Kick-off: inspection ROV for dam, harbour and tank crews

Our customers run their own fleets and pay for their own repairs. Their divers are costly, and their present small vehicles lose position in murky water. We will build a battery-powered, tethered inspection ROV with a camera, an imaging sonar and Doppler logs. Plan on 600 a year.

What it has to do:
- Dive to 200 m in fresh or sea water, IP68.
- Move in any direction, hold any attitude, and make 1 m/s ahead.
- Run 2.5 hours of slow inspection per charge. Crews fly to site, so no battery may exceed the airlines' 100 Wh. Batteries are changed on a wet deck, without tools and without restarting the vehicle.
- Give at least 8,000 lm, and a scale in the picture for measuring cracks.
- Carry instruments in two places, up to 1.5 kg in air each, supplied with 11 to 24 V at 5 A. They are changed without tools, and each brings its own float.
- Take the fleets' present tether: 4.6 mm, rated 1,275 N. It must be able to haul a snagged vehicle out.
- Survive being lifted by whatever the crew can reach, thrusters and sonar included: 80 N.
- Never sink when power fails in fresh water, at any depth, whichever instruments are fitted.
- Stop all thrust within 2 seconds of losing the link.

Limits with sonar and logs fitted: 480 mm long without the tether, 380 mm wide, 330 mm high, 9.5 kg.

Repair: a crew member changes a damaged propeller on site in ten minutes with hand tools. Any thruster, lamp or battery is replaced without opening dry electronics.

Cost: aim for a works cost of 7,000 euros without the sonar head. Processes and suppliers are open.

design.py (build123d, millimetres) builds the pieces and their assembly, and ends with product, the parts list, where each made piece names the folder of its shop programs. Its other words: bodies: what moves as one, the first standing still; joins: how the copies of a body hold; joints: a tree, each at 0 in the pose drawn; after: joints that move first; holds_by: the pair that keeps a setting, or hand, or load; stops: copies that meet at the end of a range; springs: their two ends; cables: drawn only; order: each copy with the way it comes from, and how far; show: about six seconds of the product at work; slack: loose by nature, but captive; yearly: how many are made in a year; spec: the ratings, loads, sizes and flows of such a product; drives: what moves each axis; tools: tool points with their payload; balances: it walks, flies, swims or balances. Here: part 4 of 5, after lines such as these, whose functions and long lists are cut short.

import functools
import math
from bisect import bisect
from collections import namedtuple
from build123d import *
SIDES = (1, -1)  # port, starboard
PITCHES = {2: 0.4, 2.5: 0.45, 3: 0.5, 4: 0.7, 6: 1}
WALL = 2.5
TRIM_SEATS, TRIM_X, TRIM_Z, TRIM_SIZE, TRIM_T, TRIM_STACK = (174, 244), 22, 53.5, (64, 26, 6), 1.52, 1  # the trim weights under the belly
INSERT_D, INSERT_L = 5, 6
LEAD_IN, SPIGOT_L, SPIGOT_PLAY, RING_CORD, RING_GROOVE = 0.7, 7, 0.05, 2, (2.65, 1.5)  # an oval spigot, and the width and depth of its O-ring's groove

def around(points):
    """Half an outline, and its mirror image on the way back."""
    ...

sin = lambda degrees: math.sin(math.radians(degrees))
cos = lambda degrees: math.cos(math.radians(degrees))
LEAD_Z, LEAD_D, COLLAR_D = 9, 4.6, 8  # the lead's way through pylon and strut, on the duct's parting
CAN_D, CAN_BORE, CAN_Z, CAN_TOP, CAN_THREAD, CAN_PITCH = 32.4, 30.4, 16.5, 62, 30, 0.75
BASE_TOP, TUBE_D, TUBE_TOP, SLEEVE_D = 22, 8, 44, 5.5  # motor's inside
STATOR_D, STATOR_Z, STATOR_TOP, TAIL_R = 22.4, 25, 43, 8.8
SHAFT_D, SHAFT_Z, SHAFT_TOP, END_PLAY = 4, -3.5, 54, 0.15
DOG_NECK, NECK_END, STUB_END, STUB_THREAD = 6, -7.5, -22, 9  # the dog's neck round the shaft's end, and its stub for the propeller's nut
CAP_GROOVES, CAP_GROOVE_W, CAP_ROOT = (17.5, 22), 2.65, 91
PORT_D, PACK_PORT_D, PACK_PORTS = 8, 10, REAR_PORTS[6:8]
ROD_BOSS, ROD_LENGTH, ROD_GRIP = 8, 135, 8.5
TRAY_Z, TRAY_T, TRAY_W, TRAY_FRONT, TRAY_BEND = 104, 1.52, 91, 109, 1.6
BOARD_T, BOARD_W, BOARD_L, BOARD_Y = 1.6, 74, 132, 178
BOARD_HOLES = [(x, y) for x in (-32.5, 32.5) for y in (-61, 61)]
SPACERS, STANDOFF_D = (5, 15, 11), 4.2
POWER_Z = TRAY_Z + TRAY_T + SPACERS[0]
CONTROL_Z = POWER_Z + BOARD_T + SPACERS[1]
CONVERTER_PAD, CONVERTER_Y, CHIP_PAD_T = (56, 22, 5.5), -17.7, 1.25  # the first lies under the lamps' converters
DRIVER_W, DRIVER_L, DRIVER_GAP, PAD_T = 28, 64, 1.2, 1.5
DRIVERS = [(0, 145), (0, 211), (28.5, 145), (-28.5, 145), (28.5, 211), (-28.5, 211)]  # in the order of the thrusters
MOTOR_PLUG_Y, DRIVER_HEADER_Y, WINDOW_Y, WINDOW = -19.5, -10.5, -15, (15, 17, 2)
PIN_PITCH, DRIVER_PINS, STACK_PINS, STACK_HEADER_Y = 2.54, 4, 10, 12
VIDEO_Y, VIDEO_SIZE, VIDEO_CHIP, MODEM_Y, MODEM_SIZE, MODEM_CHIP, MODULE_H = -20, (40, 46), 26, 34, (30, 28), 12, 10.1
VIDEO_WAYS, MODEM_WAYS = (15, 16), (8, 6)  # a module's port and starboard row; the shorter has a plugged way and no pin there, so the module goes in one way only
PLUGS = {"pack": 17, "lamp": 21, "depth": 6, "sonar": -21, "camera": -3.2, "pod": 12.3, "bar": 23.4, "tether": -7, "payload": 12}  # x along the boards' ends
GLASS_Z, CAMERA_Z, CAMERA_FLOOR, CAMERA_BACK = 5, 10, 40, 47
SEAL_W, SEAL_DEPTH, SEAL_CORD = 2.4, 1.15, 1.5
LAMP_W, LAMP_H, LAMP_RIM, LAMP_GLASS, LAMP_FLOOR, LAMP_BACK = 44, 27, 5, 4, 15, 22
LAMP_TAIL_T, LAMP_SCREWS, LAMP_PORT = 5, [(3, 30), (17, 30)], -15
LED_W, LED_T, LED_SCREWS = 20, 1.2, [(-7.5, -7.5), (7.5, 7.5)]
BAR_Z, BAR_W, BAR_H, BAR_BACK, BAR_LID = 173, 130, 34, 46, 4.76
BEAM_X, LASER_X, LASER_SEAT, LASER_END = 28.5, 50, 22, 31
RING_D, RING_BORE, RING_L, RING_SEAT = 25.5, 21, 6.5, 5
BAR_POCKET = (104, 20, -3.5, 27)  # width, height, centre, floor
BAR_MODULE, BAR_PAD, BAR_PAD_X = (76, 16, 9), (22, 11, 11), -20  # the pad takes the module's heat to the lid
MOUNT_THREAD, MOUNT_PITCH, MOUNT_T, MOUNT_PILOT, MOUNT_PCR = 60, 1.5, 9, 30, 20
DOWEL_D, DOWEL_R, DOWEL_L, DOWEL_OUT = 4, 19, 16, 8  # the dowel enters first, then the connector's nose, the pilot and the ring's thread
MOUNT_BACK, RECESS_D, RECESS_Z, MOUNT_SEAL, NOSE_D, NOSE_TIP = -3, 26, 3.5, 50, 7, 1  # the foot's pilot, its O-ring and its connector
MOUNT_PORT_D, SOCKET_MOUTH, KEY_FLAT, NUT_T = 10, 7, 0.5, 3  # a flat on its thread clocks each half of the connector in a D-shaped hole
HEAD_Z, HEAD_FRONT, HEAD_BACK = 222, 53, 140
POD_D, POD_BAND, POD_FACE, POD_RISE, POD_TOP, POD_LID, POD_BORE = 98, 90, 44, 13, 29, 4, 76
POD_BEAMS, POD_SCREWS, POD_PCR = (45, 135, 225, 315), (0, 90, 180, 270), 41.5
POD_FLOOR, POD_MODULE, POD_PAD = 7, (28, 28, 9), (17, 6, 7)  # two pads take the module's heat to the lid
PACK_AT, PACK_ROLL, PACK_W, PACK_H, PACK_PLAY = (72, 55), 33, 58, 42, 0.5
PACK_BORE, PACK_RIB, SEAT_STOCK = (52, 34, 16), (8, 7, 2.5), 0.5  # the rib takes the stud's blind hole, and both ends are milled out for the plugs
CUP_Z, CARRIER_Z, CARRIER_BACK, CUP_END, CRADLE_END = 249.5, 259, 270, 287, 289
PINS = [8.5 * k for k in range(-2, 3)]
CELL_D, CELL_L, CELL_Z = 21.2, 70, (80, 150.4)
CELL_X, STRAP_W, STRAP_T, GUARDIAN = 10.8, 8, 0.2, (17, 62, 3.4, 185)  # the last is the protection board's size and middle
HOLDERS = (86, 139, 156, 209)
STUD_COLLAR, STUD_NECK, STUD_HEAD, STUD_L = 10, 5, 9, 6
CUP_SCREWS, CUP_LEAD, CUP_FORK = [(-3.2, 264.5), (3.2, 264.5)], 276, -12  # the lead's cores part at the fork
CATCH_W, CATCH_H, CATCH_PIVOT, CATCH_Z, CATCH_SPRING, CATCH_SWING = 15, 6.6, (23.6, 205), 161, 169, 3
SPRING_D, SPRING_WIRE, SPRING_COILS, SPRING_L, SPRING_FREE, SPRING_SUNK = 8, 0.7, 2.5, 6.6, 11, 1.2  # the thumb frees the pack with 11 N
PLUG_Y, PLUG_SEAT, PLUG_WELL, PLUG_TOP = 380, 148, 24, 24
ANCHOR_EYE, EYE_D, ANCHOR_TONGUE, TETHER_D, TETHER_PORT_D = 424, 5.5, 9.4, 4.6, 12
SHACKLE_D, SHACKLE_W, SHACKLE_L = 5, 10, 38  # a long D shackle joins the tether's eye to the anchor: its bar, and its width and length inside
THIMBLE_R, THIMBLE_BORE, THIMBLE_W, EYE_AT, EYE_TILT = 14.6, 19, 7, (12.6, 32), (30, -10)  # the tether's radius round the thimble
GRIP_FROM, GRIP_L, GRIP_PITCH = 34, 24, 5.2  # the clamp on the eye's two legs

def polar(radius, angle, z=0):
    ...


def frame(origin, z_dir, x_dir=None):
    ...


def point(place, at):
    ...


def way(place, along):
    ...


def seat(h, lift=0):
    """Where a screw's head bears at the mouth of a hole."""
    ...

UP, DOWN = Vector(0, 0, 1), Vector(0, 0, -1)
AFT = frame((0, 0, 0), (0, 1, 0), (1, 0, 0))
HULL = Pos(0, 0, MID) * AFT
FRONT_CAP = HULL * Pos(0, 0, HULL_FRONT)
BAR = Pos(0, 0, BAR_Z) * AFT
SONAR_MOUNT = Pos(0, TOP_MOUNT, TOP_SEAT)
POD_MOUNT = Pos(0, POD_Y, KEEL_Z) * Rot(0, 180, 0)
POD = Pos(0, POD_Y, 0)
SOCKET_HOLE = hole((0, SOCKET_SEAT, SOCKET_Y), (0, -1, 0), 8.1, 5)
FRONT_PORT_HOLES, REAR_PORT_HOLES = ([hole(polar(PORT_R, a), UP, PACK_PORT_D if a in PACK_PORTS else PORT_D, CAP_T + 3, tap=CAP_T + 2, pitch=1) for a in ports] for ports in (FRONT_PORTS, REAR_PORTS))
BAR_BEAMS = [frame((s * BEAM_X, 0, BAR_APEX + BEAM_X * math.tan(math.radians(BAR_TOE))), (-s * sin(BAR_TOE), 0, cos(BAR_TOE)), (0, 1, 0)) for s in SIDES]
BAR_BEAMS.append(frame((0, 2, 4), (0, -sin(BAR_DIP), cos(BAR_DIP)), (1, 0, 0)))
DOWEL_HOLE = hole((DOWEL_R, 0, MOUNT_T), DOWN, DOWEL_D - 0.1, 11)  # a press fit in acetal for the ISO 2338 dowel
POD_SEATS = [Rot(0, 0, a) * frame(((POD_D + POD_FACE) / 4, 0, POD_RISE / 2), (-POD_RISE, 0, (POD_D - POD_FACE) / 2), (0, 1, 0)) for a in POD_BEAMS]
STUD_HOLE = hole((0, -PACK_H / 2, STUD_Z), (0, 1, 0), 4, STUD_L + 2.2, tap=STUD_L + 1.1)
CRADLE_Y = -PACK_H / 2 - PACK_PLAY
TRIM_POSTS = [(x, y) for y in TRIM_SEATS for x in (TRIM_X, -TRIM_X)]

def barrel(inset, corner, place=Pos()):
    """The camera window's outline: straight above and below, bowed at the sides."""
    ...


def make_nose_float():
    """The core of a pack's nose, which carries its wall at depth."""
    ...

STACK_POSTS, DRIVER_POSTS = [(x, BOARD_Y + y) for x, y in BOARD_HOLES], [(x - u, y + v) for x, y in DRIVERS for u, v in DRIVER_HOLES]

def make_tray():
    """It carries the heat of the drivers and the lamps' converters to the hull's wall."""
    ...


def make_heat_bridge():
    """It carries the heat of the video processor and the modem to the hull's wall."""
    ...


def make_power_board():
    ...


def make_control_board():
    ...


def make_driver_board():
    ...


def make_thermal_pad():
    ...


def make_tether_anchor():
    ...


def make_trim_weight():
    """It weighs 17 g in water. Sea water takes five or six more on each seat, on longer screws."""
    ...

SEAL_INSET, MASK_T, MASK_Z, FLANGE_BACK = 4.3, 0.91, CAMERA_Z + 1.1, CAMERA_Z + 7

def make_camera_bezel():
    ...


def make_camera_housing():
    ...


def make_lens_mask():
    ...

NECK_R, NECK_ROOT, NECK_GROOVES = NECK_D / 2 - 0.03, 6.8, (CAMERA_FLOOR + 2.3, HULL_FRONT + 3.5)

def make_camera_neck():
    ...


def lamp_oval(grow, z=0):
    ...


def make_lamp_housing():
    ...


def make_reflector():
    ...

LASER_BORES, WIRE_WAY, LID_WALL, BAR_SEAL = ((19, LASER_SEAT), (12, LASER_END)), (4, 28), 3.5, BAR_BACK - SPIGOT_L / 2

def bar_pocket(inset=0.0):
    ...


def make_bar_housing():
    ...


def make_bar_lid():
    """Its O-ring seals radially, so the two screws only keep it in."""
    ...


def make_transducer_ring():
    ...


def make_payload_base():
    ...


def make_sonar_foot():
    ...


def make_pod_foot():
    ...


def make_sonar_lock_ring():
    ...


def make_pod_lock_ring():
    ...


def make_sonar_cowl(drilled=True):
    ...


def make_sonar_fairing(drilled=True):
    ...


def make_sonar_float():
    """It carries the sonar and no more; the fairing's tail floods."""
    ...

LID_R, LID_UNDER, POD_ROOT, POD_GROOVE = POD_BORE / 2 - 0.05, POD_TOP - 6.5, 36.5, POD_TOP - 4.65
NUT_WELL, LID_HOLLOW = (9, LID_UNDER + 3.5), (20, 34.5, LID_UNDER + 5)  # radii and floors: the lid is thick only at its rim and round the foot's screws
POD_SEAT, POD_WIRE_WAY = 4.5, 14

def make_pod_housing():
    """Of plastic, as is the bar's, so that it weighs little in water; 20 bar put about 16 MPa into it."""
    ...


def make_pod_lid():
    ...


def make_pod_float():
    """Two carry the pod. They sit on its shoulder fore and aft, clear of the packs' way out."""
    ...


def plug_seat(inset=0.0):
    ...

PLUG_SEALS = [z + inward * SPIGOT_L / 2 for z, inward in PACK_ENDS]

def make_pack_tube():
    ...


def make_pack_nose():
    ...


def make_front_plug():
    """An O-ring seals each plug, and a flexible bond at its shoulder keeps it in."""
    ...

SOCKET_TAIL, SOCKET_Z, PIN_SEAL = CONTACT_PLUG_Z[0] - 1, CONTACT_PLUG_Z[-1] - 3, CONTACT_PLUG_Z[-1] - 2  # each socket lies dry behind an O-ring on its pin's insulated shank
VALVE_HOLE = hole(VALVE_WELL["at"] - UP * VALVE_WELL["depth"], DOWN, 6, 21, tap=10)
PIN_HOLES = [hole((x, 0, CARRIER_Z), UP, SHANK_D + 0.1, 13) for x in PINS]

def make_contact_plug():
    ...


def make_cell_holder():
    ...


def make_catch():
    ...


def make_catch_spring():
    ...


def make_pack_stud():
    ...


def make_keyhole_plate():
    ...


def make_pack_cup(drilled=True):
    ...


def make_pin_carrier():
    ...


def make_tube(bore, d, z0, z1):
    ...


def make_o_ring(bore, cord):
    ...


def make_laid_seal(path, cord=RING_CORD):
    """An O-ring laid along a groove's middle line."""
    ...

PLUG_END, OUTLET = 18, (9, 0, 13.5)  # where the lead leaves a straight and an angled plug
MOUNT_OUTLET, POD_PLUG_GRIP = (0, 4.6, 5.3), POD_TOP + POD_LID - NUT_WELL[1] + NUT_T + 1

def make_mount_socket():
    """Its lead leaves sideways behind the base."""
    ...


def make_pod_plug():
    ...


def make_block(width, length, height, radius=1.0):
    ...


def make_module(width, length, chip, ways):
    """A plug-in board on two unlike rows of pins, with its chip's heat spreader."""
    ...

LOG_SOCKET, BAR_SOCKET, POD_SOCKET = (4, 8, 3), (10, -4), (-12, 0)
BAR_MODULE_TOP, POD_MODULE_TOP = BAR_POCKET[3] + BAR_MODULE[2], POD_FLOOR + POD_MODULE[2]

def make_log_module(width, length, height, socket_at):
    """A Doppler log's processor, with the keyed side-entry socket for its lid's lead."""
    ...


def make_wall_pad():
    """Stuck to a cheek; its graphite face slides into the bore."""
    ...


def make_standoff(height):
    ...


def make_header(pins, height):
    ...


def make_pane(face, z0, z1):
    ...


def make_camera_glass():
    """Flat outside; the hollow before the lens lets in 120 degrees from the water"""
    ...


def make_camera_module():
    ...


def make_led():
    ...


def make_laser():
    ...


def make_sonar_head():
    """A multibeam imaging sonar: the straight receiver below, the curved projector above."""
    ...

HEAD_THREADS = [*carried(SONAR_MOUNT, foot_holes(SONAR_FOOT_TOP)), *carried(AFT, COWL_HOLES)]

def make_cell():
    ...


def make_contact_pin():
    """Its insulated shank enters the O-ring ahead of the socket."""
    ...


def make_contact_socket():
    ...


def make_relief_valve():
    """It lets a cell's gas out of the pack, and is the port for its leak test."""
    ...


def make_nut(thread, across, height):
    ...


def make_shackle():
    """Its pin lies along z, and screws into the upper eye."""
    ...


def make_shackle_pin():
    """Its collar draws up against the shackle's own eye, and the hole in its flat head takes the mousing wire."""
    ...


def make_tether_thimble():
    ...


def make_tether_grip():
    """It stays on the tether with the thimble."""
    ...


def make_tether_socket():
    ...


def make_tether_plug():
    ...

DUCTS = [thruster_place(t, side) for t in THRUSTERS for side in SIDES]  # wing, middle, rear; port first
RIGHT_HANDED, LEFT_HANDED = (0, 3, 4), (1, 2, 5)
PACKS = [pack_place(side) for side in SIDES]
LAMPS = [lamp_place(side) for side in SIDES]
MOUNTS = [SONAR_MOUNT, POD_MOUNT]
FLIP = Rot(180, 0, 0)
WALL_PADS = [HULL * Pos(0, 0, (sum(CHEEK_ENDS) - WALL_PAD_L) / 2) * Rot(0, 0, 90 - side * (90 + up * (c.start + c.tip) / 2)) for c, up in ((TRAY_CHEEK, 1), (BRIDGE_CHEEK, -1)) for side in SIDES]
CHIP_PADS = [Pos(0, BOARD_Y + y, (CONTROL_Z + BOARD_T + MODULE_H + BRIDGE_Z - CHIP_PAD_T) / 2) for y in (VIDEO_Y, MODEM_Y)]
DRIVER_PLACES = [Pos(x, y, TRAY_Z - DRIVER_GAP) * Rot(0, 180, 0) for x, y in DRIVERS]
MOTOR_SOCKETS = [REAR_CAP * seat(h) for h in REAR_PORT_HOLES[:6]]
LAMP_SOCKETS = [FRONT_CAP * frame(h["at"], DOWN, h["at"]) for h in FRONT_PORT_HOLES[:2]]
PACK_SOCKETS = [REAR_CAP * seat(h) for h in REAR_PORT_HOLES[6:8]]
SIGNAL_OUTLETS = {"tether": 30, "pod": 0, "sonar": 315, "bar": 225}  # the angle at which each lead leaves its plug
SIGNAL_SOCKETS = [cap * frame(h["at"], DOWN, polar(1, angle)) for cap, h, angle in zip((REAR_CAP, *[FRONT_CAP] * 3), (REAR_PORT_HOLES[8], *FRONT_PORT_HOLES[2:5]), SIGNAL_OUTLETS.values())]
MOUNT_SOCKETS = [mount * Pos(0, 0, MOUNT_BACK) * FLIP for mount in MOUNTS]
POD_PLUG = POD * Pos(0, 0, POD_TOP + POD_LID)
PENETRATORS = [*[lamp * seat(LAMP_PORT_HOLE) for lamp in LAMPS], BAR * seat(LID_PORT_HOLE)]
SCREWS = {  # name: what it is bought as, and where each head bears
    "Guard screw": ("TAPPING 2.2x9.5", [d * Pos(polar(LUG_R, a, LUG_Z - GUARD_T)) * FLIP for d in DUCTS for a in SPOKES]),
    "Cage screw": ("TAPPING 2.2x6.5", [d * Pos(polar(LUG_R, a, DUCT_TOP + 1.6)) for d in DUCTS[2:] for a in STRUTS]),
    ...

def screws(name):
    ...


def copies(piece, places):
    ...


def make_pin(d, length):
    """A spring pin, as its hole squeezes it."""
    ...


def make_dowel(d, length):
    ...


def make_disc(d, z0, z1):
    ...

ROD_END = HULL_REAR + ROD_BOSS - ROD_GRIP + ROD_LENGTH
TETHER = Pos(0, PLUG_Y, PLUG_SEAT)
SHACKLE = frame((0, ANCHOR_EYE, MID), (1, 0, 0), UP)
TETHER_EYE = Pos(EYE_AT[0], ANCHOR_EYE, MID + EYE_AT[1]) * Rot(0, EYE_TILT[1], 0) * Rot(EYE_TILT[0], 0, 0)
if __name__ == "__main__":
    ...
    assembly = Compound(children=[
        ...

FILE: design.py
        Pos() * make_tray(),  # Tray-1
        Pos(0, BOARD_Y, POWER_Z) * make_power_board(),  # Power board-1
        Pos(0, BOARD_Y, CONTROL_Z) * make_control_board(),  # Control board-1
        *copies(make_driver_board(), DRIVER_PLACES),  # Driver board
        *copies(make_thermal_pad(), [place * Pos(0, 0, -(DRIVER_GAP + PAD_T) / 2) for place in DRIVER_PLACES]),  # Thermal pad
        *copies(make_standoff(SPACERS[0]), [Pos(x, y, TRAY_Z + TRAY_T) for x, y in STACK_POSTS]),  # Standoff
        *copies(make_standoff(DRIVER_GAP), [Pos(x, y, TRAY_Z) * FLIP for x, y in DRIVER_POSTS]),  # Driver standoff
        *copies(make_tube(2.7, 5, 0, SPACERS[1]), [Pos(x, BOARD_Y + y, POWER_Z + BOARD_T) for x, y in BOARD_HOLES]),  # Spacer
        Pos(0, BOARD_Y + VIDEO_Y, CONTROL_Z + BOARD_T) * make_module(*VIDEO_SIZE, VIDEO_CHIP, VIDEO_WAYS),  # Video processor-1
        Pos(0, BOARD_Y + MODEM_Y, CONTROL_Z + BOARD_T) * make_module(*MODEM_SIZE, MODEM_CHIP, MODEM_WAYS),  # Tether modem-1
        *copies(make_tube(2.7, 5, 0, SPACERS[2]), [Pos(x, y, CONTROL_Z + BOARD_T) for x, y in STACK_POSTS]),  # Bridge spacer
        Pos() * make_heat_bridge(),  # Heat bridge-1
        *copies(make_wall_pad(), WALL_PADS),  # Wall pad
        Pos(0, BOARD_Y + CONVERTER_Y, POWER_Z - (SPACERS[0] + CONVERTER_PAD[2]) / 2) * make_block(*CONVERTER_PAD),  # Converter pad-1
        CHIP_PADS[0] * make_block(VIDEO_CHIP, VIDEO_CHIP, CHIP_PAD_T),  # Processor pad-1
        CHIP_PADS[1] * make_block(MODEM_CHIP, MODEM_CHIP, CHIP_PAD_T),  # Modem pad-1
        *copies(make_header(DRIVER_PINS, POWER_Z - TRAY_Z + DRIVER_GAP), [Pos(x, y + DRIVER_HEADER_Y, TRAY_Z - DRIVER_GAP) for x, y in DRIVERS]),  # Driver header
        Pos(0, BOARD_Y + STACK_HEADER_Y, POWER_Z + BOARD_T) * make_header(STACK_PINS, SPACERS[1]),  # Stack header-1
        HULL * Pos(0, 0, ROD_END) * make_disc(6, -ROD_LENGTH, 0),  # Tie rod-1
        HULL * make_tether_anchor(),  # Tether anchor-1
        SHACKLE * make_shackle(),  # Shackle-1
        SHACKLE * make_shackle_pin(),  # Shackle pin-1
        TETHER_EYE * make_tether_thimble(),  # Tether thimble-1
        TETHER_EYE * make_tether_grip(),  # Tether grip-1
        TETHER * make_tether_socket(),  # Tether socket-1
        TETHER * Pos(0, 0, -WALL - NUT_T) * make_nut(TETHER_PORT_D, 16, NUT_T),  # Socket nut-1
        TETHER * make_tether_plug(),  # Tether plug-1
        HULL * make_camera_housing(),  # Camera housing-1
        HULL * make_camera_bezel(),  # Camera bezel-1
        HULL * make_camera_glass(),  # Camera glass-1
        HULL * Pos(0, 0, CAMERA_Z + SEAL_DEPTH - SEAL_CORD / 2) * make_laid_seal(barrel(SEAL_INSET, 5), SEAL_CORD),  # Glass seal-1
        HULL * Pos(0, 0, MASK_Z - MASK_T) * make_lens_mask(),  # Lens mask-1
        HULL * make_camera_module(),  # Camera module-1
        HULL * make_camera_neck(),  # Camera neck-1
        *copies(make_o_ring(2 * NECK_ROOT, 1.5), [HULL * Pos(0, 0, z + 1) for z in NECK_GROOVES]),  # Neck seal
        *copies(make_lamp_housing(), LAMPS),  # Lamp housing
        *copies(make_led(), LAMPS),  # LED
        *copies(make_reflector(), LAMPS),  # Reflector
        *copies(make_pane(lamp_oval(3.05), 0, LAMP_GLASS), LAMPS),  # Lamp glass
        BAR * make_bar_housing(),  # Bar housing-1
        BAR * make_bar_lid(),  # Bar lid-1
        BAR * Pos(0, 0, BAR_SEAL) * make_laid_seal(bar_pocket(RING_GROOVE[1] - RING_CORD / 2)),  # Bar seal-1
        *copies(make_transducer_ring(), [BAR * beam for beam in BAR_BEAMS]),  # Transducer ring
        *copies(make_disc(RING_BORE - 0.1, -5.5, 0), [*[BAR * beam * Pos(0, 0, RING_SEAT) for beam in BAR_BEAMS], *[POD * s * Pos(0, 0, POD_SEAT) for s in POD_SEATS]]),  # Transducer
        *copies(make_laser(), [BAR * Pos(s * LASER_X, 0) for s in SIDES]),  # Laser
        BAR * Pos(0, BAR_POCKET[2], BAR_POCKET[3]) * make_log_module(*BAR_MODULE, BAR_SOCKET),  # Bar electronics-1
        BAR * Pos(BAR_PAD_X, BAR_POCKET[2], (BAR_MODULE_TOP + BAR_BACK - BAR_PAD[2]) / 2) * make_block(*BAR_PAD),  # Bar pad-1
        *copies(make_payload_base(), MOUNTS),  # Payload base
        *copies(make_dowel(DOWEL_D, DOWEL_L), [m * Pos(DOWEL_HOLE["at"] + UP * (DOWEL_OUT - DOWEL_L)) for m in MOUNTS]),  # Mount dowel
        *copies(make_o_ring(MOUNT_SEAL, SEAL_CORD), [m * Pos(0, 0, MOUNT_T - SEAL_DEPTH + SEAL_CORD / 2) for m in MOUNTS]),  # Mount seal
        *copies(make_mount_socket(), MOUNT_SOCKETS),  # Mount socket
        *copies(make_nut(MOUNT_PORT_D, 13, NUT_T), [m * Pos(0, 0, RECESS_Z) for m in MOUNTS]),  # Mount socket nut
        SONAR_MOUNT * make_sonar_foot(),  # Sonar foot-1
        SONAR_MOUNT * make_sonar_lock_ring(),  # Sonar lock ring-1
        AFT * make_sonar_head(),  # Sonar head-1
        AFT * make_sonar_cowl(),  # Sonar cowl-1
        AFT * make_sonar_fairing(),  # Sonar fairing-1
        AFT * make_sonar_float(),  # Sonar float-1
        POD_MOUNT * make_pod_foot(),  # Pod foot-1
        POD_MOUNT * make_pod_lock_ring(),  # Pod lock ring-1
        POD * make_pod_housing(),  # Pod housing-1
        POD * make_pod_lid(),  # Pod lid-1
        *copies(make_pod_float(), [POD, POD * Rot(0, 0, 180)]),  # Pod float
        POD_PLUG * make_pod_plug(),  # Pod plug-1
        POD * Pos(0, 0, NUT_WELL[1] - NUT_T) * make_nut(PORT_D, 11, NUT_T),  # Pod plug nut-1
        POD * Pos(0, 0, POD_GROOVE + CAP_GROOVE_W / 2) * make_o_ring(2 * POD_ROOT, 2),  # Pod seal-1
        POD * Pos(0, 0, POD_FLOOR) * make_log_module(*POD_MODULE, POD_SOCKET),  # Pod electronics-1
        *copies(make_block(*POD_PAD), [POD * Pos(0, s * (POD_MODULE[1] - POD_PAD[1]) / 2, (POD_MODULE_TOP + LID_UNDER - POD_PAD[2]) / 2) for s in SIDES]),  # Pod pad
        *copies(make_pack_tube(), PACKS),  # Pack tube
        *copies(make_pack_nose(), PACKS),  # Pack nose
        *copies(make_nose_float(), PACKS),  # Nose float
        *copies(make_front_plug(), PACKS),  # Front plug
        *copies(make_contact_plug(), PACKS),  # Contact plug
        *copies(make_contact_socket(), [pack * Pos(x, 0) for pack in PACKS for x in PINS]),  # Contact socket
        *copies(make_o_ring(4, 1.5), [pack * Pos(x, 0, PIN_SEAL) for pack in PACKS for x in PINS]),  # Contact seal
        *copies(make_laid_seal(plug_seat(RING_GROOVE[1] - RING_CORD / 2)), [pack * Pos(0, 0, z) for pack in PACKS for z in PLUG_SEALS]),  # Pack seal
        *copies(make_relief_valve(), [pack * seat(VALVE_HOLE) for pack in PACKS]),  # Relief valve
        *copies(make_cell(), [pack * Pos(s * CELL_X, 0, z + CELL_L / 2) * Rot(0, 90 - 90 * s, 0) * Pos(0, 0, -CELL_L / 2) for pack in PACKS for z in CELL_Z for s in SIDES]),  # Cell
        *copies(make_cell_holder(), [pack * Pos(0, 0, z) for pack in PACKS for z in HOLDERS]),  # Cell holder
        *copies(make_block(2 * CELL_X + STRAP_W, STRAP_W, STRAP_T), [pack * Pos(0, 0, CELL_Z[0] - STRAP_T) for pack in PACKS]),  # Cell strap
        *copies(make_block(STRAP_W, 2 * STRAP_W + 1, 2 * STRAP_T), [pack * Pos(s * CELL_X, STRAP_W / 2 + 0.5, CELL_Z[0] + CELL_L) for pack in PACKS for s in SIDES]),  # Cell link
        *copies(make_block(*GUARDIAN[:3]), [pack * frame((0, PACK_BORE[1] / 2 - 4.7, GUARDIAN[3]), (0, 1, 0), (1, 0, 0)) for pack in PACKS]),  # Protection board
        *copies(make_pack_stud(), [pack * seat(STUD_HOLE) for pack in PACKS]),  # Pack stud
        *copies(make_catch(), PACKS),  # Catch
        *copies(make_catch_spring(), [pack * frame((0, PACK_H / 2 - SPRING_SUNK, CATCH_SPRING), (0, 1, 0)) for pack in PACKS]),  # Catch spring
        *copies(make_pin(2, 20), [pack * frame((-10, *CATCH_PIVOT), (1, 0, 0)) for pack in PACKS]),  # Catch pin
        *copies(make_keyhole_plate(), [pack * frame((0, CRADLE_Y - WALL, 0), (0, -1, 0), (1, 0, 0)) for pack in PACKS]),  # Keyhole plate
        *copies(make_pack_cup(), PACKS),  # Pack cup
        *copies(make_pin_carrier(), PACKS),  # Pin carrier
        *copies(make_contact_pin(), [pack * Pos(h["at"]) for pack in PACKS for h in PIN_HOLES]),  # Contact pin
        *copies(make_tube(4, INSERT_D, -INSERT_L, 0), [Pos(x, y, TRIM_Z) * FLIP for x, y in TRIM_POSTS]),  # Trim insert
        *copies(make_trim_weight(), [Pos(0, y, TRIM_Z - TRIM_T * (k + 1)) for k in range(TRIM_STACK) for y in TRIM_SEATS]),  # Trim weight
        *screws("Guard screw"),  # Guard screw
        *screws("Cage screw"),  # Cage screw
        *screws("Motor screw"),  # Motor screw
        *screws("Pylon screw"),  # Pylon screw
        *screws("Bracket screw"),  # Bracket screw
        *screws("Middle bracket screw"),  # Middle bracket screw
        *screws("Camera screw"),  # Camera screw
        *screws("Lamp screw"),  # Lamp screw
        *screws("Fascia screw"),  # Fascia screw
        *screws("Shell screw"),  # Shell screw
        *screws("Mount screw"),  # Mount screw
        *screws("Hull screw"),  # Hull screw
        *screws("Cap screw"),  # Cap screw
        *screws("Tray screw"),  # Tray screw
        *screws("Stack screw"),  # Stack screw
        *screws("Driver screw"),  # Driver screw
        *screws("Bezel screw"),  # Bezel screw
        *screws("Module screw"),  # Module screw
        *screws("LED screw"),  # LED screw
        *screws("Lid screw"),  # Lid screw
        *screws("Bar screw"),  # Bar screw
        *screws("Foot screw"),  # Foot screw
        *screws("Pod screw"),  # Pod screw
        *screws("Cowl screw"),  # Cowl screw
        *screws("Plate screw"),  # Plate screw
        *screws("Cup screw"),  # Cup screw
        *screws("Trim screw"),  # Trim screw
    ])


BEND = 3.15  # a lead's least radius, in diameters
SHEATH_X, LAMP_FORK = TAIL_R + 6, LAMP_FLOOR + 2.5  # where the sheaths of the motors' and lamps' leads end
WAYS = {  # the straight length at the start, the corners on the port side, and the straight length at the end
    "wing motor": (59, (47, 167, 88), (48, 276, 87), (35, 304, 89), 16),
    "middle motor": (73, (55, 273, 105), (36, 318, 119), 23),
    "rear motor": (59, 3),
    "driver 1": (8, (5, 197, 83), 20),
    "driver 2": (36, (-5, 222, 87), 12),
    "driver 3": (8, (23, 197, 87), 21),
    "driver 4": (8, (-23, 188, 86), 21),
    "driver 5": (11, (27, 214, 78), 17),
    "driver 6": (11, (-28, 221, 82), 20),
    "pack": (15, (42, 300, 100), (34, 313, 113), 9),
    "pack inside": (7, 7),
    "lamp": (18, 8),
    "tether inside": (6, 6),
    # this has the slack to be plugged in while the hull is held 60 above its place, and the next three while the upper shell is held 100 above
    "pod": (27, (-5, 71, 78), (-8, 71, 85), (1, 69, 100), (16, 68, 108), 12),
    "tether": (17, (0, 320, 119), (18, 295, 113), (3, 297, 101), (-9, 299, 102), (-10, 297, 112), 8),
    "sonar": (5, (1, 79, 175), (6, 57, 173), (9, 60, 130), (-17, 56, 132), (-14, 61, 160), (5, 75, 169), (2, 77, 142), 7),
    "bar": (25, (-16, 73, 157), (-6, 67, 143), (19, 73, 156), (13, 88, 183), (-15, 70, 178), (-14, 57, 164), 12),
    # this has a service loop under the tray: it is plugged in while the tray stands clear of the tube, 165 behind its place
    "payload": (20, (24, 162, 84), (-2, 156, 66), (-18, 166, 88), (-6, 221, 71), (12, 255, 73), 18),
    # these too: they are plugged in while the front cap stands 90 before its place
    "lamp 1 inside": (10, (1, 110, 89), (-19, 101, 93), (-15, 93, 107), 6),
    "lamp 2 inside": (18, (-24, 112, 79), (-4, 96, 82), (-10, 90, 112), 7),
    "bar inside": (5, (24, 111, 139), (4, 126, 153), (-7, 117, 156), (-5, 100, 150), 14),
    "sonar inside": (11, (-26, 127, 144), (-11, 134, 145), (5, 120, 142), (-6, 98, 134), 12),
    "pod inside": (37, (-15, 127, 87), (-24, 105, 101), (1, 95, 124), 10),
    "camera": (63, (-32, 108, 125), (-14, 89, 154), (6, 93, 141), 11),
    "depth": (23, (12, 123, 78), (4, 116, 74), (2, 91, 97), 20),
}


def end(place, at=(0, 0, 0), along=UP):
    return point(place, at), way(place, along)


def between(name, start, finish, side=1):
    """The corners of a way from one end to the other; each end is a point and the direction in which the lead leaves it."""
    first, *corners, last = WAYS[name]
    return [start[0], start[0] + start[1] * first, *[Vector(side * x, y, z) for x, y, z in corners], finish[0] + finish[1] * last, finish[0]]


def plug(name, board_z, aft, side=1):
    return Vector(side * PLUGS[name], BOARD_Y + aft * (BOARD_L / 2 - 4), board_z + BOARD_T + 2.5), Vector(0, aft, 0)


def cable(d, corners, place=Pos(), body="vehicle", finish="black rubber", slack=()):
    """A lead along straight runs, with every corner rounded; slack gives the wider radii of the last corners."""
    corners = [point(place, c) for c in corners]
    radii = [*[BEND * d] * (len(corners) - 2 - len(slack)), *slack]
    through = [(corners[0], (corners[1] - corners[0]).normalized())]
    for a, b, c, radius in zip(corners, corners[1:], corners[2:], radii):
        into, out = (b - a).normalized(), (c - b).normalized()
        half = into.get_angle(out) / 2
        if half > 0.5:
            back = radius * sin(half) / cos(half)
            middle = [(b + (out - into).normalized() * (radius / cos(half) - radius), (into + out).normalized())] * (half > 20)
            through += [(b - into * back, into), *middle, (b + out * back, out)]
    through.append((corners[-1], (corners[-1] - corners[-2]).normalized()))
    return {"d": d, "finish": finish, "through": [[body, [round(v, 3) for v in at], [round(v, 4) for v in along]] for at, along in through]}


def lid_leads(side, colour):
    """One of the two twisted pairs, supply and data, from the lids of pod and bar. It has a service loop, and is plugged into its module while the lid is held 60 away."""
    d, mouth, u = 1.4, LOG_SOCKET[2] / 2, 0.75 * side
    tail, gland, r = POD_TOP + POD_LID - POD_PLUG_GRIP, point(BAR.inverse() * PENETRATORS[2], (0, 0, -7)).Z, BEND * d + 0.7
    pod = [(0, u, tail), (0, u, tail - r), (25, u, tail - r), *[(x, side * y, LID_UNDER + 1.5) for x, y in around([(28, 12), (12, 28)])],
           (-26, u, POD_MODULE_TOP + mouth), (POD_SOCKET[0] - LOG_SOCKET[0] / 2, u, POD_MODULE_TOP + mouth)]
    bar = [(u, 0, BAR_BACK + BAR_LID), *[(x, y, z + u) for x, y, z in (
        (u, 0, gland - r), (14, r, gland - r), (44, r, gland - 3), (44, -r, gland - 3),
        (24, BAR_SOCKET[1], BAR_MODULE_TOP + mouth), (BAR_SOCKET[0] + LOG_SOCKET[0] / 2, BAR_SOCKET[1], BAR_MODULE_TOP + mouth))]]
    return [cable(d, pod, POD, finish=colour), cable(d, bar, BAR * Pos(0, BAR_POCKET[2]), finish=colour)]


def hull_leads():
    leads, behind, angled = {}, lambda socket: end(socket, (0, 0, -7), DOWN), lambda socket: end(socket, OUTLET, (1, 0, 0))
    for k, (duct, socket) in enumerate(zip(DUCTS, MOTOR_SOCKETS)):
        name = ("wing", "middle", "rear")[k // 2] + " motor"
        leads[f"motor {k + 1}"] = 4, between(name, end(duct, (SHEATH_X, 0, LEAD_Z), (1, 0, 0)), end(socket, (0, 0, PLUG_END)), SIDES[k % 2])
        leads[f"driver {k + 1}"] = 4, between(f"driver {k + 1}", behind(socket), end(DRIVER_PLACES[k], (0, MOTOR_PLUG_Y, BOARD_T)))
    for k, side in enumerate(SIDES):
        leads[f"pack {k + 1}"] = 4.8, between("pack", end(PACKS[k], (0, CUP_FORK, CUP_LEAD), (0, -1, 0)), end(PACK_SOCKETS[k], (0, 0, PLUG_END)), side)
        leads[f"pack {k + 1} inside"] = 4.8, between("pack inside", behind(PACK_SOCKETS[k]), plug("pack", POWER_Z, 1, side), side)
        leads[f"lamp {k + 1}"] = 2.8, between("lamp", end(LAMPS[k], (LAMP_PORT, 0, LAMP_FORK)), angled(LAMP_SOCKETS[k]), side)
        leads[f"lamp {k + 1} inside"] = 2.8, between(f"lamp {k + 1} inside", behind(LAMP_SOCKETS[k]), plug("lamp", POWER_Z, -1, side))
    starts = [end(TETHER, (0, 0, -9), DOWN), *[end(socket, MOUNT_OUTLET, (0, 1, 0)) for socket in MOUNT_SOCKETS[::-1]], end(PENETRATORS[2])]
    for name, start, socket in zip(SIGNAL_OUTLETS, starts, SIGNAL_SOCKETS):
        leads[name] = 3, between(name, start, angled(socket))
        leads[name + " inside"] = 3, between(name + " inside", behind(socket), plug(name, CONTROL_Z, 1 if name == "tether" else -1))
    leads["camera"] = 3, between("camera", end(HULL, (0, 0, CAMERA_FLOOR)), plug("camera", CONTROL_Z, -1))
    leads["depth"] = 2, between("depth", end(FRONT_CAP * seat(FRONT_PORT_HOLES[5]), (0, 0, -12), DOWN), plug("depth", POWER_Z, -1))
    leads["payload"] = 3.5, between("payload", behind(HULL * seat(SOCKET_HOLE)), plug("payload", CONTROL_Z, 1))
    return leads


def bare_cores():
    """From the sheath's end: three cores turn in each motor's base up to its winding, and three lie down on the pads of each LED's face, the third for its thermistor."""
    motors = [cable(1.4, [(TAIL_R + u, v, STATOR_Z - 2), (TAIL_R + u, v, LEAD_Z + u), (SHEATH_X, v, LEAD_Z + u)], duct) for duct in DUCTS for u, v in ((0.8, 0), (-0.4, 0.7), (-0.4, -0.7))]
    pad = LAMP_FLOOR - LED_T - 0.6
    lamps = [cable(1.2, [(LAMP_PORT, v, LAMP_FORK), (LAMP_PORT, v, pad), (2 - LED_W / 2, 2 * v, pad)], lamp, finish=colour) for lamp in LAMPS for v, colour in ((0.7, "red rubber"), (-0.7, "black rubber"))]
    x, z = LAMP_PORT - 0.9, pad + 0.1
    thermistors = [cable(1, [(x, 0, LAMP_FORK), (x, 0, z), (x, 7, z), (2 - LED_W / 2, 7, z)], lamp, finish="white rubber") for lamp in LAMPS]
    return motors + lamps + thermistors


def pack_leads(pack, body):
    """Plus and minus from the cells to the protection board and on to two sockets each, and the balancing taps. The middle contact meets minus in the cup, and only then is the pack live."""
    cells, board, tails, y = CELL_Z[1] + CELL_L, GUARDIAN[3] + GUARDIAN[1] / 2, SOCKET_TAIL, PACK_BORE[1] / 2 - 3
    leads = [cable(1, [(0, y, board), (0, y, board + 5), (0, 0, tails - 5), (0, 0, tails)], pack, body, "white rubber"),
             cable(1, [(0, 0, CELL_Z[0] - STRAP_T - 0.5), (0, y, CELL_Z[0] - STRAP_T - 0.5), (0, y, board - GUARDIAN[1])], pack, body, "white rubber")]
    for s, colour in zip(SIDES, ("red rubber", "black rubber")):
        leads += [cable(1.9, [(s * CELL_X, -2, cells), (s * CELL_X, -2, cells + 6.4), (s * 7, y, cells + 6.4), (s * 7, y, board)], pack, body, colour),
                  cable(1, [(s * 7.7, 12, CELL_Z[1]), (s * 7, y - 1, board - GUARDIAN[1])], pack, body, "white rubber"),
                  cable(1.9, [(s * 3.5, y, board), (s * 3.5, y, board + 8), (s * PINS[3], 0, tails - 4), (s * PINS[3], 0, tails)], pack, body, colour),
                  cable(1.9, [(s * PINS[3], 0, tails - 0.9), (s * PINS[4], 0, tails - 0.9)], pack, body, colour),
                  cable(1.9, [(s * 1.1, CUP_FORK, CUP_LEAD), (s * 1.1, CUP_FORK + 3, CUP_LEAD), (s * PINS[3], 0, CARRIER_BACK + 3.9)], pack, "vehicle", colour),
                  cable(1.9, [(s * PINS[4], 0, CARRIER_BACK + 3.9), (PINS[3] if s > 0 else 0, 0, CARRIER_BACK + 3.9)], pack, "vehicle", colour)]
    return leads


def sensor_leads(u, colour):
    """One wire of the pair from each transducer and laser to the electronics behind it."""
    floor, leads = BAR_POCKET[3], []
    for beam in BAR_BEAMS:
        leads.append(cable(1.2, [(u, 0, RING_SEAT), (u, 0, (floor - beam.position.Z) / way(beam, UP).Z)], BAR * beam, finish=colour))
    for s in SIDES:
        leads.append(cable(1.2, [(s * 46, u, LASER_END), (s * 46, u, BAR_MODULE_TOP + 0.6), (s * 34, u, BAR_MODULE_TOP + 0.6)], BAR, finish=colour))
    for place, angle in zip(POD_SEATS, POD_BEAMS):
        aside = way(place, (u, 0, 0))
        leads.append(cable(1.2, [point(place, (u, 0, POD_SEAT)), point(place, (u, 0, 15.5)), polar(16.5, angle, 20.5) + aside, polar(16.5, angle, POD_MODULE_TOP) + aside], POD, finish=colour))
    return leads


EYE_LEG = [(GRIP_FROM + GRIP_L + 18, GRIP_PITCH / 2), (GRIP_FROM - 4, GRIP_PITCH / 2), (3.2, THIMBLE_R), (-THIMBLE_R, THIMBLE_R)]
EYE_WAY = [point(TETHER_EYE, (x, side * y, 0)) for side in (-1, 1) for x, y in EYE_LEG[::-side]]
TETHER_WAY = [(0, PLUG_Y, PLUG_SEAT + PLUG_TOP), (0, PLUG_Y, 194), (16, 406, 194), (16, 407, 134), (90, 398, 134), *EYE_WAY, (150, 445, 182), (230, 455, 136), (305, 455, 187)]


def tether():
    """Its eye, which lies in the thimble's plane, swings with the shackle."""
    lead = cable(TETHER_D, TETHER_WAY, finish="#d9e84a rubber", slack=(25, 90, 80))
    lead["through"] = [["shackle" if abs(point(TETHER_EYE.inverse(), at).Z) < 0.01 else body, at, along] for body, at, along in lead["through"]]
    return lead


# Rails: 14.4 V, 20 A from each pack (25 A cells and protection, two 15 A pins a pole, a wet plug, then a 25 A fuse, a shunt with its monitor and an ideal diode on the
#   power board, so that a pack is swapped under power and an empty bay is dead). The shunt sees every load: the controller throttles the thrusters to keep each pack
#   under 20 A, with one pack or two. 9 V at up to 4 A, dimmed by the controller, for each lamp, and 3.3 V, 0.08 A for the monitors, from the power board;
#   5 V, 3 A and 3.3 V, 0.3 A from the control board's converter and regulator. The stack header joins the two boards.
# Motors 1 to 6, 8.3 A rated and 8.8 at the peak: a lead of three 0.5 mm2 FEP cores (11 A) each, by its wet plug and socket, to its driver board, which takes 14.4 V
#   through a 10 A fuse, and its speed signal, through its driver header; a shunt and a comparator hold it to 8.8 A. No brakes; speed is read from the back-EMF.
# On and off: the hand controller's switch puts 12 V on the tether's pair, which starts the 5 V converter; without it drivers, lamps and payloads are dead.
# Stop: the drivers' gate supply, VGATE, is on only while the controller beats. The pilot's motor lock, a second without the link, a hung controller or a pack's alert cuts it.
# Lamps: a lead of three cores each, by its wet plug and socket, to the power board, which switches a lamp off when the thermistor on its LED's board reaches 60 degrees or its core breaks. Depth sensor: a lead to the power board's I2C plug.
# Drivers and lamp converters lie on pads on the tray, video processor and modem under the heat bridge; the cheeks of both press pads on the hull's wall,
#   which keeps the converters about 30 K and the processor 15 K over the water.
# The water cools the flooded motors, the lamps' housings and the hull; in air, motors and lamps run only for the seconds of a check.
# Sonar and pod, through their mounts' sockets, and bar: switched, fused 14.4 V and data, a lead each, by its wet plug and socket, to the control board; the payload socket likewise.
# Resin fills the penetrators, the wire ways of the motor bases and transducers, and the cups behind their pins, and grips the leads there; it is left undrawn
# Camera: 5 V, video, I2C and reset through the neck to the video processor; its plug is crimped on once the lead is through. Tether: socket, lead, wet plug and socket, modem.
CABLES = [*[cable(d, corners) for d, corners in hull_leads().values()], *bare_cores(), *[lead for pack, side in zip(PACKS, ("port", "starboard")) for lead in pack_leads(pack, side + " pack")],
          *sensor_leads(0.7, "red rubber"), *sensor_leads(-0.7, "black rubber"), *lid_leads(1, "red rubber"), *lid_leads(-1, "white rubber"), tether()]

# ---- The product
def xyz(vector):
    return [round(v, 4) for v in Vector(vector)]


def named(piece, *numbers):
    return [f"{piece}-{n}" for n in numbers]


def batch(piece, size, k):
    """The k-th lot of size copies, counted from 0."""
    return named(piece, *range(k * size + 1, (k + 1) * size + 1))


def put(names, place=Pos(), along=UP, travel=30):
    return {"put": [names] if isinstance(names, str) else names, "from": xyz(way(place, along)), "travel": travel}


def drive_in(name, numbers=None):
    """One step for each screw, along its own axis."""
    places = SCREWS[name][1]
    return [put(f"{name}-{n + 1}", places[n], UP, 28) for n in (range(len(places)) if numbers is None else numbers)]


def lot(size, k):
    return range(k * size, (k + 1) * size)


def group(name, first, *steps):
    return {"group": name, "steps": [{"put": [first]}, *steps]}


def thread(male, d, pitch, z0, z1):
    return {"male": male, "d": d, "pitch": pitch, "from": [0, 0, z0], "to": [0, 0, z1]}


def made(material, finish, **more):
    return {"material": material, "finish": finish, **more}


def bought(name, material, finish, grams, **more):
    return {"bought": name, "material": material, "finish": finish, "grams": grams, **more}


ALUMINIUM, SHEET, STAINLESS, ACETAL, NYLON = "aluminium 6061-T6", "aluminium 5052-H32", "stainless steel 316", "acetal (POM)", "PA6-GF30"
SATIN, GLOSS, ANODISED, BRIGHT = "#232323 plastic", "#121214 paint", "#1d1d1f anodised", "aluminium"
M8 = lambda grip: [thread(True, 8, 1, 0, -grip)]

MADE = {
    **{name: made("PC-ABS", SATIN) for name in ("Lower shell", "Upper shell", "Fascia", "Sonar cowl", "Pack cup")},
    "Sonar fairing": made("PC-ABS", GLOSS),
    **{name: made("foam", "#d9b98f paint") for name in ("Main float", "Chin float", "Belly float", "Stern float", "Sonar float", "Nose float")},
    "Pod float": made("foam", "#232323 paint"),
    "Wing duct": made(NYLON, "#c4c4c0 paint", inside=SATIN),
    **{name: made(NYLON, SATIN) for name in ("Middle duct", "Rear duct", "Guard", "Ring guard", "Cage")},
    **{name: made("PC", SATIN) for name in ("Tail cone", "Pack nose", "Contact plug")},
    "Reflector": made("PC-ABS", "chrome"),
    "Motor base": made(ALUMINIUM, ANODISED, threads=[thread(True, CAN_THREAD, CAN_PITCH, CAN_Z + 1.5, BASE_TOP)]),
    "Motor can": made(ALUMINIUM, ANODISED, threads=[thread(False, CAN_THREAD, CAN_PITCH, CAN_Z, BASE_TOP + 1.5)]),
    "Payload base": made(ACETAL, SATIN, threads=[thread(True, MOUNT_THREAD, MOUNT_PITCH, 2.6, MOUNT_T)]),
    **{name: made(ACETAL, SATIN, threads=[thread(False, MOUNT_THREAD, MOUNT_PITCH, 2, MOUNT_T)]) for name in ("Sonar lock ring", "Pod lock ring")},
    **{name: made(ALUMINIUM, ANODISED) for name in ("Rotor hub", "Right propeller", "Left propeller", "Hull tube", "Front cap", "Rear cap", "Camera housing", "Camera neck",
                                                    "Lamp housing", "Bar lid", "Pod lid")},
    "Bar housing": made("PC", "#4b4b4e paint"),
    "Pod housing": made("PC", SATIN),
    **{name: made(ALUMINIUM, BRIGHT) for name in ("Camera bezel", "Transducer ring", "Front plug")},
    **{name: made(SHEET, ANODISED) for name in ("Wing bracket", "Port middle bracket", "Starboard middle bracket", "Port rear bracket", "Starboard rear bracket", "Lens mask")},
    "Tray": made(SHEET, BRIGHT),
    "Pack tube": made("aluminium 6063-T6", ANODISED),
    "Shaft": made(STAINLESS, "stainless steel"),
    "Pack stud": made(STAINLESS, "stainless steel", threads=[thread(True, 4, PITCHES[4], -STUD_L, -1.2)]),
    "Drive dog": made(STAINLESS, "stainless steel", threads=[thread(True, SHAFT_D, PITCHES[SHAFT_D], STUB_END, STUB_END + STUB_THREAD)]),
    **{name: made(STAINLESS, "stainless steel") for name in ("Tether anchor", "Keyhole plate", "Trim weight")},
    "Catch spring": made("stainless steel 304", "stainless steel"),
    **{name: made(ACETAL, SATIN) for name in ("Sonar foot", "Pod foot", "Catch")},
    "Pin carrier": made("ABS", SATIN),
    "Cell holder": made("ABS", "white plastic"),
    "Thermal pad": made("silicone", "#7fa6c9 rubber"),
    **{name: made("FR4", "green plastic") for name in ("Power board", "Control board", "Driver board")},
    "Heat bridge": made(SHEET, BRIGHT),
}
BOUGHT = {
    "Stator": bought("frameless brushless outrunner motor 2218, 14.4 V 120 W, 400 rpm/V, potted", "electrical steel M270-35A", "copper", 40),
    "Rotor": bought("frameless brushless outrunner motor 2218, 14.4 V 120 W, 400 rpm/V, potted", "stainless steel 430", "stainless steel", 27),
    "Sleeve bearing": bought("flanged polymer plain bearing 4 x 5.5 x 6, for use under water", "PPS-GF40", "#6f6f6a plastic", 0.2),
    "Propeller nut": {"bought": "ISO10511 M4", "finish": "stainless steel"},
    "Drive pin": bought("slotted spring pin 1.5 x 8, ISO 8752", "stainless spring steel 301", "stainless steel", 0.07),
    "Catch pin": bought("slotted spring pin 2 x 20, ISO 8752", "stainless spring steel 301", "stainless steel", 0.3),
    "Mount dowel": {"bought": f"ISO2338 {DOWEL_D}x{DOWEL_L}", "material": STAINLESS, "finish": "stainless steel"},
    "Trim insert": {"bought": f"INSERT M4x{INSERT_L}", "finish": "nickel"},
    "Tie rod": {"bought": f"ROD M6x{ROD_LENGTH}", "finish": "stainless steel"},
    "Hull seal": {"bought": "ORING 91x2", "material": "rubber NBR"},
    "Neck seal": {"bought": "ORING 13.6x1.5", "material": "rubber NBR"},
    "Pod seal": {"bought": "ORING 73x2", "material": "rubber NBR"},
    "Mount seal": {"bought": "ORING 50x1.5", "material": "rubber NBR"},  # its spring keeps the lock ring tight
    "Socket seal": {"bought": "ORING 9x1", "material": "rubber NBR"},
    "Glass seal": bought("O-ring 49 x 1.5 NBR 70", "rubber NBR", "black rubber", 0.3),
    "Bar seal": bought("O-ring 69 x 2 NBR 70", "rubber NBR", "black rubber", 0.85),
    "Pack seal": bought("O-ring 43 x 2 NBR 70", "rubber NBR", "black rubber", 0.55),
    "Contact seal": {"bought": "ORING 4x1.5", "material": "rubber NBR"},
    "Relief valve": bought("pressure relief valve M6 with O-ring, opens at 0.7 bar, bears 30 bar from outside", "aluminium 7075-T6", ANODISED, 1, threads=[thread(True, 6, 1, 0, -8)]),
    "Penetrator": bought("potted cable gland M8 x 1 with O-ring, 30 bar", "aluminium 7075-T6", ANODISED, 2.5, threads=M8(7)),
    "Module socket": bought("wet bulkhead connector 3-way 10 A, M8 x 1 with O-ring, 30 bar", "aluminium 7075-T6", ANODISED, 3, threads=[*M8(7), thread(True, 8, 1, 4.5, 10)]),
    "Motor plug": bought("field-fitted wet cable plug 3-way 10 A with locking sleeve", "TPU", SATIN, 1.5, threads=[thread(False, 8, 1, 4.5, 10)]),  # wired once the lead is through the pylon
    "Lamp plug": bought("angled wet cable plug 3-way 10 A with locking sleeve", "TPU", SATIN, 1.7, threads=[thread(False, 8, 1, 4.5, 10)]),
    "Signal socket": bought("wet bulkhead connector 6-way 5 A, M8 x 1 with O-ring, 30 bar", "aluminium 7075-T6", ANODISED, 3, threads=[*M8(7), thread(True, 8, 1, 4.5, 10)]),
    "Signal plug": bought("angled wet cable plug 6-way 5 A with locking sleeve", "TPU", SATIN, 1.7, threads=[thread(False, 8, 1, 4.5, 10)]),
    "Pack socket": bought("wet bulkhead connector 2-way 30 A, M10 x 1 with O-ring, 30 bar", "aluminium 7075-T6", ANODISED, 5, threads=[thread(True, 10, 1, 0, -7), thread(True, 10, 1, 4.5, 10)]),
    "Pack plug": bought("wet cable plug 2-way 30 A with locking sleeve", "TPU", SATIN, 2.5, threads=[thread(False, 10, 1, 4.5, 10)]),
    "Mount socket": bought("wet blind-mate connector 6-way 24 V 5 A with side lead, M10 x 1 with flat", "aluminium 7075-T6", ANODISED, 4.5, threads=[thread(True, 10, 1, 0, MOUNT_BACK - SOCKET_MOUTH)]),
    "Mount socket nut": bought("panel nut M10 x 1", "aluminium 7075-T6", ANODISED, 0.6, threads=[thread(False, 10, 1, 0, NUT_T)]),
    "Pod plug": bought("wet blind-mate bulkhead plug 6-way 24 V 5 A, M8 x 1 with flat and O-ring", "aluminium 7075-T6", ANODISED, 4.5, threads=M8(POD_PLUG_GRIP)),
    "Pod plug nut": bought("panel nut M8 x 1", STAINLESS, "stainless steel", 1.2, threads=[thread(False, 8, 1, 0, NUT_T)]),
    "Depth sensor": bought("depth and temperature sensor 30 bar, M8 x 1 with O-ring", STAINLESS, "stainless steel", 8, threads=M8(12)),
    "Vacuum plug": bought("vacuum test plug M8 x 1 with O-ring", "aluminium 7075-T6", ANODISED, 3.5, threads=M8(7)),
    "Payload socket": bought("bulkhead connector 6-way 24 V 5 A with cap, M8 x 1", STAINLESS, "stainless steel", 11, threads=M8(7)),
    "Payload socket nut": bought("panel nut M8 x 1", STAINLESS, "stainless steel", 1.2, threads=[thread(False, 8, 1, 0, 3)]),
    "Tether socket": bought("wet bulkhead connector 2-way, M12 x 1", STAINLESS, "stainless steel", 20, threads=[thread(True, TETHER_PORT_D, 1, 0, -9), thread(True, 13, 1, 7, 13)]),
    "Socket nut": bought("panel nut M12 x 1", STAINLESS, "stainless steel", 2.5, threads=[thread(False, TETHER_PORT_D, 1, 0, NUT_T)]),
    "Tether plug": bought("wet cable plug 2-way with locking sleeve", "TPU", SATIN, 6, threads=[thread(False, 13, 1, 7, 13)]),
    "Tether grip": bought("rubber-lined eye clamp for two legs of 4.6 mm tether, 130 kgf", NYLON, SATIN, 4),
    "Tether thimble": bought("round thimble 19 x 29 for 5 mm line, 400 kgf", "aluminium 7075-T6", ANODISED, 4.5),
    "Shackle": bought("long D shackle 5 mm, working load 200 kgf", STAINLESS, "stainless steel", 17, threads=[thread(False, SHACKLE_D, 0.8, SHACKLE_W / 2, SHACKLE_W / 2 + SHACKLE_D)]),
    "Shackle pin": bought("screw pin of the 5 mm shackle", STAINLESS, "stainless steel", 5, threads=[thread(True, SHACKLE_D, 0.8, SHACKLE_W / 2 - 1, SHACKLE_W / 2 + SHACKLE_D)]),
    "Standoff": bought("knurled press-in standoff M2.5 x 5", "stainless steel 303", "stainless steel", 0.8, threads=[thread(False, 2.5, 0.45, -TRAY_T, SPACERS[0])]),
    "Driver standoff": bought("knurled press-in standoff M2.5 x 1.2", "stainless steel 303", "stainless steel", 0.3, threads=[thread(False, 2.5, 0.45, -TRAY_T, DRIVER_GAP)]),
    "Spacer": bought("nylon spacer 2.7 x 5 x 15", "PA6", "white plastic", 0.25),
    "Bridge spacer": bought("nylon spacer 2.7 x 5 x 11", "PA6", "white plastic", 0.18),
    "Wall pad": bought("self-adhesive thermal pad 110 x 15 x 0.5 with graphite face, 3 W/mK", "silicone", "#3a3a3c rubber", 2),
    "Converter pad": bought("self-adhesive soft thermal pad 56 x 22 x 5.5, 6 W/mK", "silicone", "#7fa6c9 rubber", 19),
    "Processor pad": bought("self-adhesive soft thermal pad 26 x 26 x 1.25, 6 W/mK", "silicone", "#7fa6c9 rubber", 2.4),
    "Modem pad": bought("self-adhesive soft thermal pad 12 x 12 x 1.25, 6 W/mK", "silicone", "#7fa6c9 rubber", 0.5),
    "Bar pad": bought("self-adhesive soft thermal pad 22 x 11 x 11, 6 W/mK", "silicone", "#7fa6c9 rubber", 7.5),
    "Pod pad": bought("self-adhesive soft thermal pad 17 x 6 x 7, 6 W/mK", "silicone", "#7fa6c9 rubber", 2),
    "Driver header": bought("board-to-board connector, plug and socket, 2 x 4 at 2.54, 3 A a pin", "PBT-GF30", "black plastic", 1),
    "Stack header": bought("board-to-board connector, plug and socket, 2 x 10 at 2.54, 3 A a pin", "PBT-GF30", "black plastic", 3),
    "Cell strap": bought("nickel-plated copper cell strip 8 x 0.2, 30 long", "copper", "nickel", 0.4),
    "Cell link": bought("nickel-plated copper cell strip 8 x 0.2, folded", "copper", "nickel", 0.2),
    "Video processor": bought("4K video processor module with 128 GB card and Ethernet switch, 5 V 4 W", "FR4", "#1d3f73 plastic", 26),
    "Tether modem": bought("two-wire Ethernet modem module, 5 V 2 W", "FR4", "#1d3f73 plastic", 8),
    "Camera glass": bought("toughened plano-concave glass port 62 x 33 x 5", "glass", "clear", 24),
    "Camera module": bought("camera module 1/1.8 inch 12 MP with f/2.5 fisheye lens, 5 V 1.5 W", "PC", "#0b0d14 plastic", 22),
    "LED": bought("COB LED with thermistor on metal-core board 20 x 20, 9 V 4 A, 36 W 5000 lm 5500 K", ALUMINIUM, "#f6dc6a plastic", 2),
    "Lamp glass": bought("toughened glass 50 x 33 x 4", "glass", "clear", 14),
    "Transducer": bought("potted piezo transducer 21 x 5.5, 1 MHz", "TPU", "#38383a plastic", 6),
    "Laser": bought("sealed laser diode module 650 nm 5 mW 5 V", "brass C360", "#151517 plastic", 9),
    "Bar electronics": bought("Doppler log processor module, three beams, 11 to 24 V 2 W", "FR4", "#1d3f73 plastic", 16),
    "Pod electronics": bought("Doppler log processor module, four beams, 11 to 24 V 3 W", "FR4", "#1d3f73 plastic", 12),
    "Sonar head": bought("multibeam imaging sonar 750 kHz with wet blind-mate plug, 11 to 24 V 20 W", ALUMINIUM, "#19191b plastic", 900,
                         threads=[{"male": False, "d": 3, "pitch": 0.5, "from": [round(h["at"].X, 3), -HEAD_Z, round(h["at"].Y, 3)], "to": [round(h["at"].X, 3), -HEAD_Z - 8, round(h["at"].Y, 3)]} for h in HEAD_THREADS]),
    "Cell": bought("lithium-ion cell 21700, 3.6 V 4.8 Ah 25 A", "steel DC01", "#2f8f6b plastic", 68),
    "Protection board": bought("4S lithium protection board 25 A with balancer, fuse, thermistor and enable input", "FR4", "green plastic", 7),
    "Contact socket": bought("contact socket 3 mm 15 A, gold plated", "brass C360", "gold", 3),
    "Contact pin": bought("wet-mate contact pin 3 mm 15 A with insulated shank, gold plated", "brass C360", "gold", 1.6),
    **{name: {"bought": size, "finish": "stainless steel"} for name, (size, _) in SCREWS.items()},  # machine screws, cans, studs and both ends of the tie rod get thread locker
}

PROPELLERS = [f"Right propeller-{RIGHT_HANDED.index(k) + 1}" if k in RIGHT_HANDED else f"Left propeller-{LEFT_HANDED.index(k) + 1}" for k in range(6)]
DUCT_NAMES = [f"{kind} duct-{n}" for kind in ("Wing", "Middle", "Rear") for n in (1, 2)]
GUARD_NAMES = [*named("Guard", 1, 2, 3, 4), *named("Ring guard", 1, 2)]
BRACKET_NAMES = [*named("Wing bracket", 1, 2), *[f"{side} {kind} bracket-1" for kind in ("middle", "rear") for side in ("Port", "Starboard")]]
AXES = [f"{side} {kind} propeller" for kind in ("front", "middle", "rear") for side in ("port", "starboard")]
PACK_NAMES, CATCH_NAMES = (["port " + what, "starboard " + what] for what in ("pack", "catch"))
X, Y = Vector(1, 0, 0), Vector(0, 1, 0)


def thruster_steps(k):
    n, duct = k + 1, DUCTS[k]
    cover = [put(f"@can {n}", duct, UP, 40), put(f"Cage-{k - 1}", duct, UP, 65), *drive_in("Cage screw", lot(3, k - 2))] if k > 1 else []
    return [group(f"rotor {n}", f"Shaft-{n}", put(f"Rotor hub-{n}", duct, UP, 12), put(f"Rotor-{n}", duct, DOWN, 70)),
            group(f"motor {n}", f"Motor base-{n}", put(f"Sleeve bearing-{2 * n - 1}", duct, DOWN, 8), put(f"Stator-{n}", duct, UP, 40), put(f"Sleeve bearing-{2 * n}", duct, UP, 8),
                  put(f"@rotor {n}", duct, UP, 72), put(f"Drive dog-{n}", duct, DOWN, 30), put(f"Drive pin-{n}", duct, X, 20)),
            group(f"can {n}", f"Motor can-{n}", put(f"Tail cone-{n}", duct, UP, 6)),
            group(f"thruster {n}", DUCT_NAMES[k], put(f"@motor {n}", duct, UP, 72), *drive_in("Motor screw", lot(2, k)), put(BRACKET_NAMES[k], duct, X, 25), *drive_in("Pylon screw", lot(2, k)),
                  put(PROPELLERS[k], duct, DOWN, 25), put(f"Propeller nut-{n}", duct, DOWN, 8), put(GUARD_NAMES[k], duct, DOWN, 8),
                  *drive_in("Guard screw", lot(3, k)), *cover)]


def pack_steps(k):
    n, pack = k + 1, PACKS[k]
    holders, cells = batch("Cell holder", 4, k), batch("Cell", 4, k)
    return [group(f"rear cells {n}", holders[2], put(cells[2:], pack, UP, 70), put(holders[3], pack, UP, 15), put(f"Protection board-{n}", pack, Y, 10)),
            group(f"cells {n}", holders[1], put(cells[:2], pack, DOWN, 70), put(holders[0], pack, DOWN, 15), put(f"Cell strap-{n}", pack, DOWN, 5), put(batch("Cell link", 2, k), pack, UP, 5),
                  put(f"@rear cells {n}", pack, UP, 5)),
            group(f"plug {n}", f"Contact plug-{n}", put(batch("Contact seal", 5, k), pack, DOWN, 25), put(batch("Contact socket", 5, k), pack, DOWN, 25),
                  put(f"Relief valve-{n}", pack, UP, 14), put(f"Pack seal-{2 * n}", pack, DOWN, 8)),
            group(f"front plug {n}", f"Front plug-{n}", put(f"Pack seal-{2 * n - 1}", pack, UP, 8)),
            group(f"nose {n}", f"Pack nose-{n}", put(f"Nose float-{n}", pack, UP, 35)),
            group(f"pack {n}", f"Pack tube-{n}", put(f"@cells {n}", pack, UP, 170), put(f"Pack stud-{n}", pack, -Y, 8), put(f"@plug {n}", pack, UP, 12),
                  put(f"@front plug {n}", pack, DOWN, 10), put(f"@nose {n}", pack, DOWN, 8)),
            group(f"pins {n}", f"Pin carrier-{n}", put(batch("Contact pin", 5, k), pack, UP, 25)),
            group(f"cup {n}", f"Pack cup-{n}", put(f"@pins {n}", pack, DOWN, 28))]


def lamp_steps(k):
    n, lamp = k + 1, LAMPS[k]
    return group(f"lamp {n}", f"Lamp housing-{n}", put(f"Penetrator-{n}", lamp, UP, 22), put(f"LED-{n}", lamp, DOWN, 18), *drive_in("LED screw", lot(2, k)),
                 put(f"Reflector-{n}", lamp, DOWN, 14), put(f"Lamp glass-{n}", lamp, DOWN, 8))


ORDER = [
    *[step for k in range(6) for step in thruster_steps(k)],
    *[step for k in range(2) for step in (*pack_steps(k), lamp_steps(k))],
    group("tray", "Tray-1", put(batch("Standoff", 4, 0)), put(batch("Driver standoff", 12, 0), along=DOWN, travel=5),
          *[step for k in range(6) for step in (put(f"Thermal pad-{k + 1}", along=DOWN, travel=5), put(f"Driver board-{k + 1}", along=DOWN, travel=5), *drive_in("Driver screw", lot(2, k)))],
          put(batch("Driver header", 6, 0)), put("Converter pad-1"), put("Power board-1"), put(batch("Spacer", 4, 0)), put("Stack header-1"),
          put("Control board-1"), put(["Video processor-1", "Tether modem-1"]), put(["Processor pad-1", "Modem pad-1", *batch("Bridge spacer", 4, 0)]), put("Heat bridge-1"), *drive_in("Stack screw"),
          *[put(f"Wall pad-{k + 1}", pad, X, 5) for k, pad in enumerate(WALL_PADS)]),
    group("rear cap", "Rear cap-1", put([*batch("Module socket", 6, 0), *batch("Pack socket", 2, 0), "Signal socket-1"], along=Y, travel=18), put("Hull seal-3", along=-Y, travel=12), put("Hull seal-4", along=-Y, travel=8), put("@tray", along=-Y), *drive_in("Tray screw")),
    group("camera", "Camera housing-1", put("Camera module-1", along=-Y, travel=34), *drive_in("Module screw"), put("Lens mask-1", along=-Y, travel=5), put("Glass seal-1", along=-Y, travel=5),
          put("Camera glass-1", along=-Y, travel=8), put("Camera bezel-1", along=-Y, travel=10), *drive_in("Bezel screw")),
    group("neck", "Camera neck-1", put("Neck seal-1", along=-Y, travel=6), put("Neck seal-2", along=Y, travel=6)),
    group("front cap", "Front cap-1", put([*named("Signal socket", 2, 3, 4), *named("Module socket", 7, 8), "Depth sensor-1", "Vacuum plug-1"], along=-Y, travel=15),
          put("Hull seal-1", along=Y, travel=12), put("Hull seal-2", along=Y, travel=8), put("@neck", along=-Y, travel=20), put("@camera", along=-Y, travel=10)),
    group("socket", "Payload socket-1", put("Socket seal-1", travel=10)),
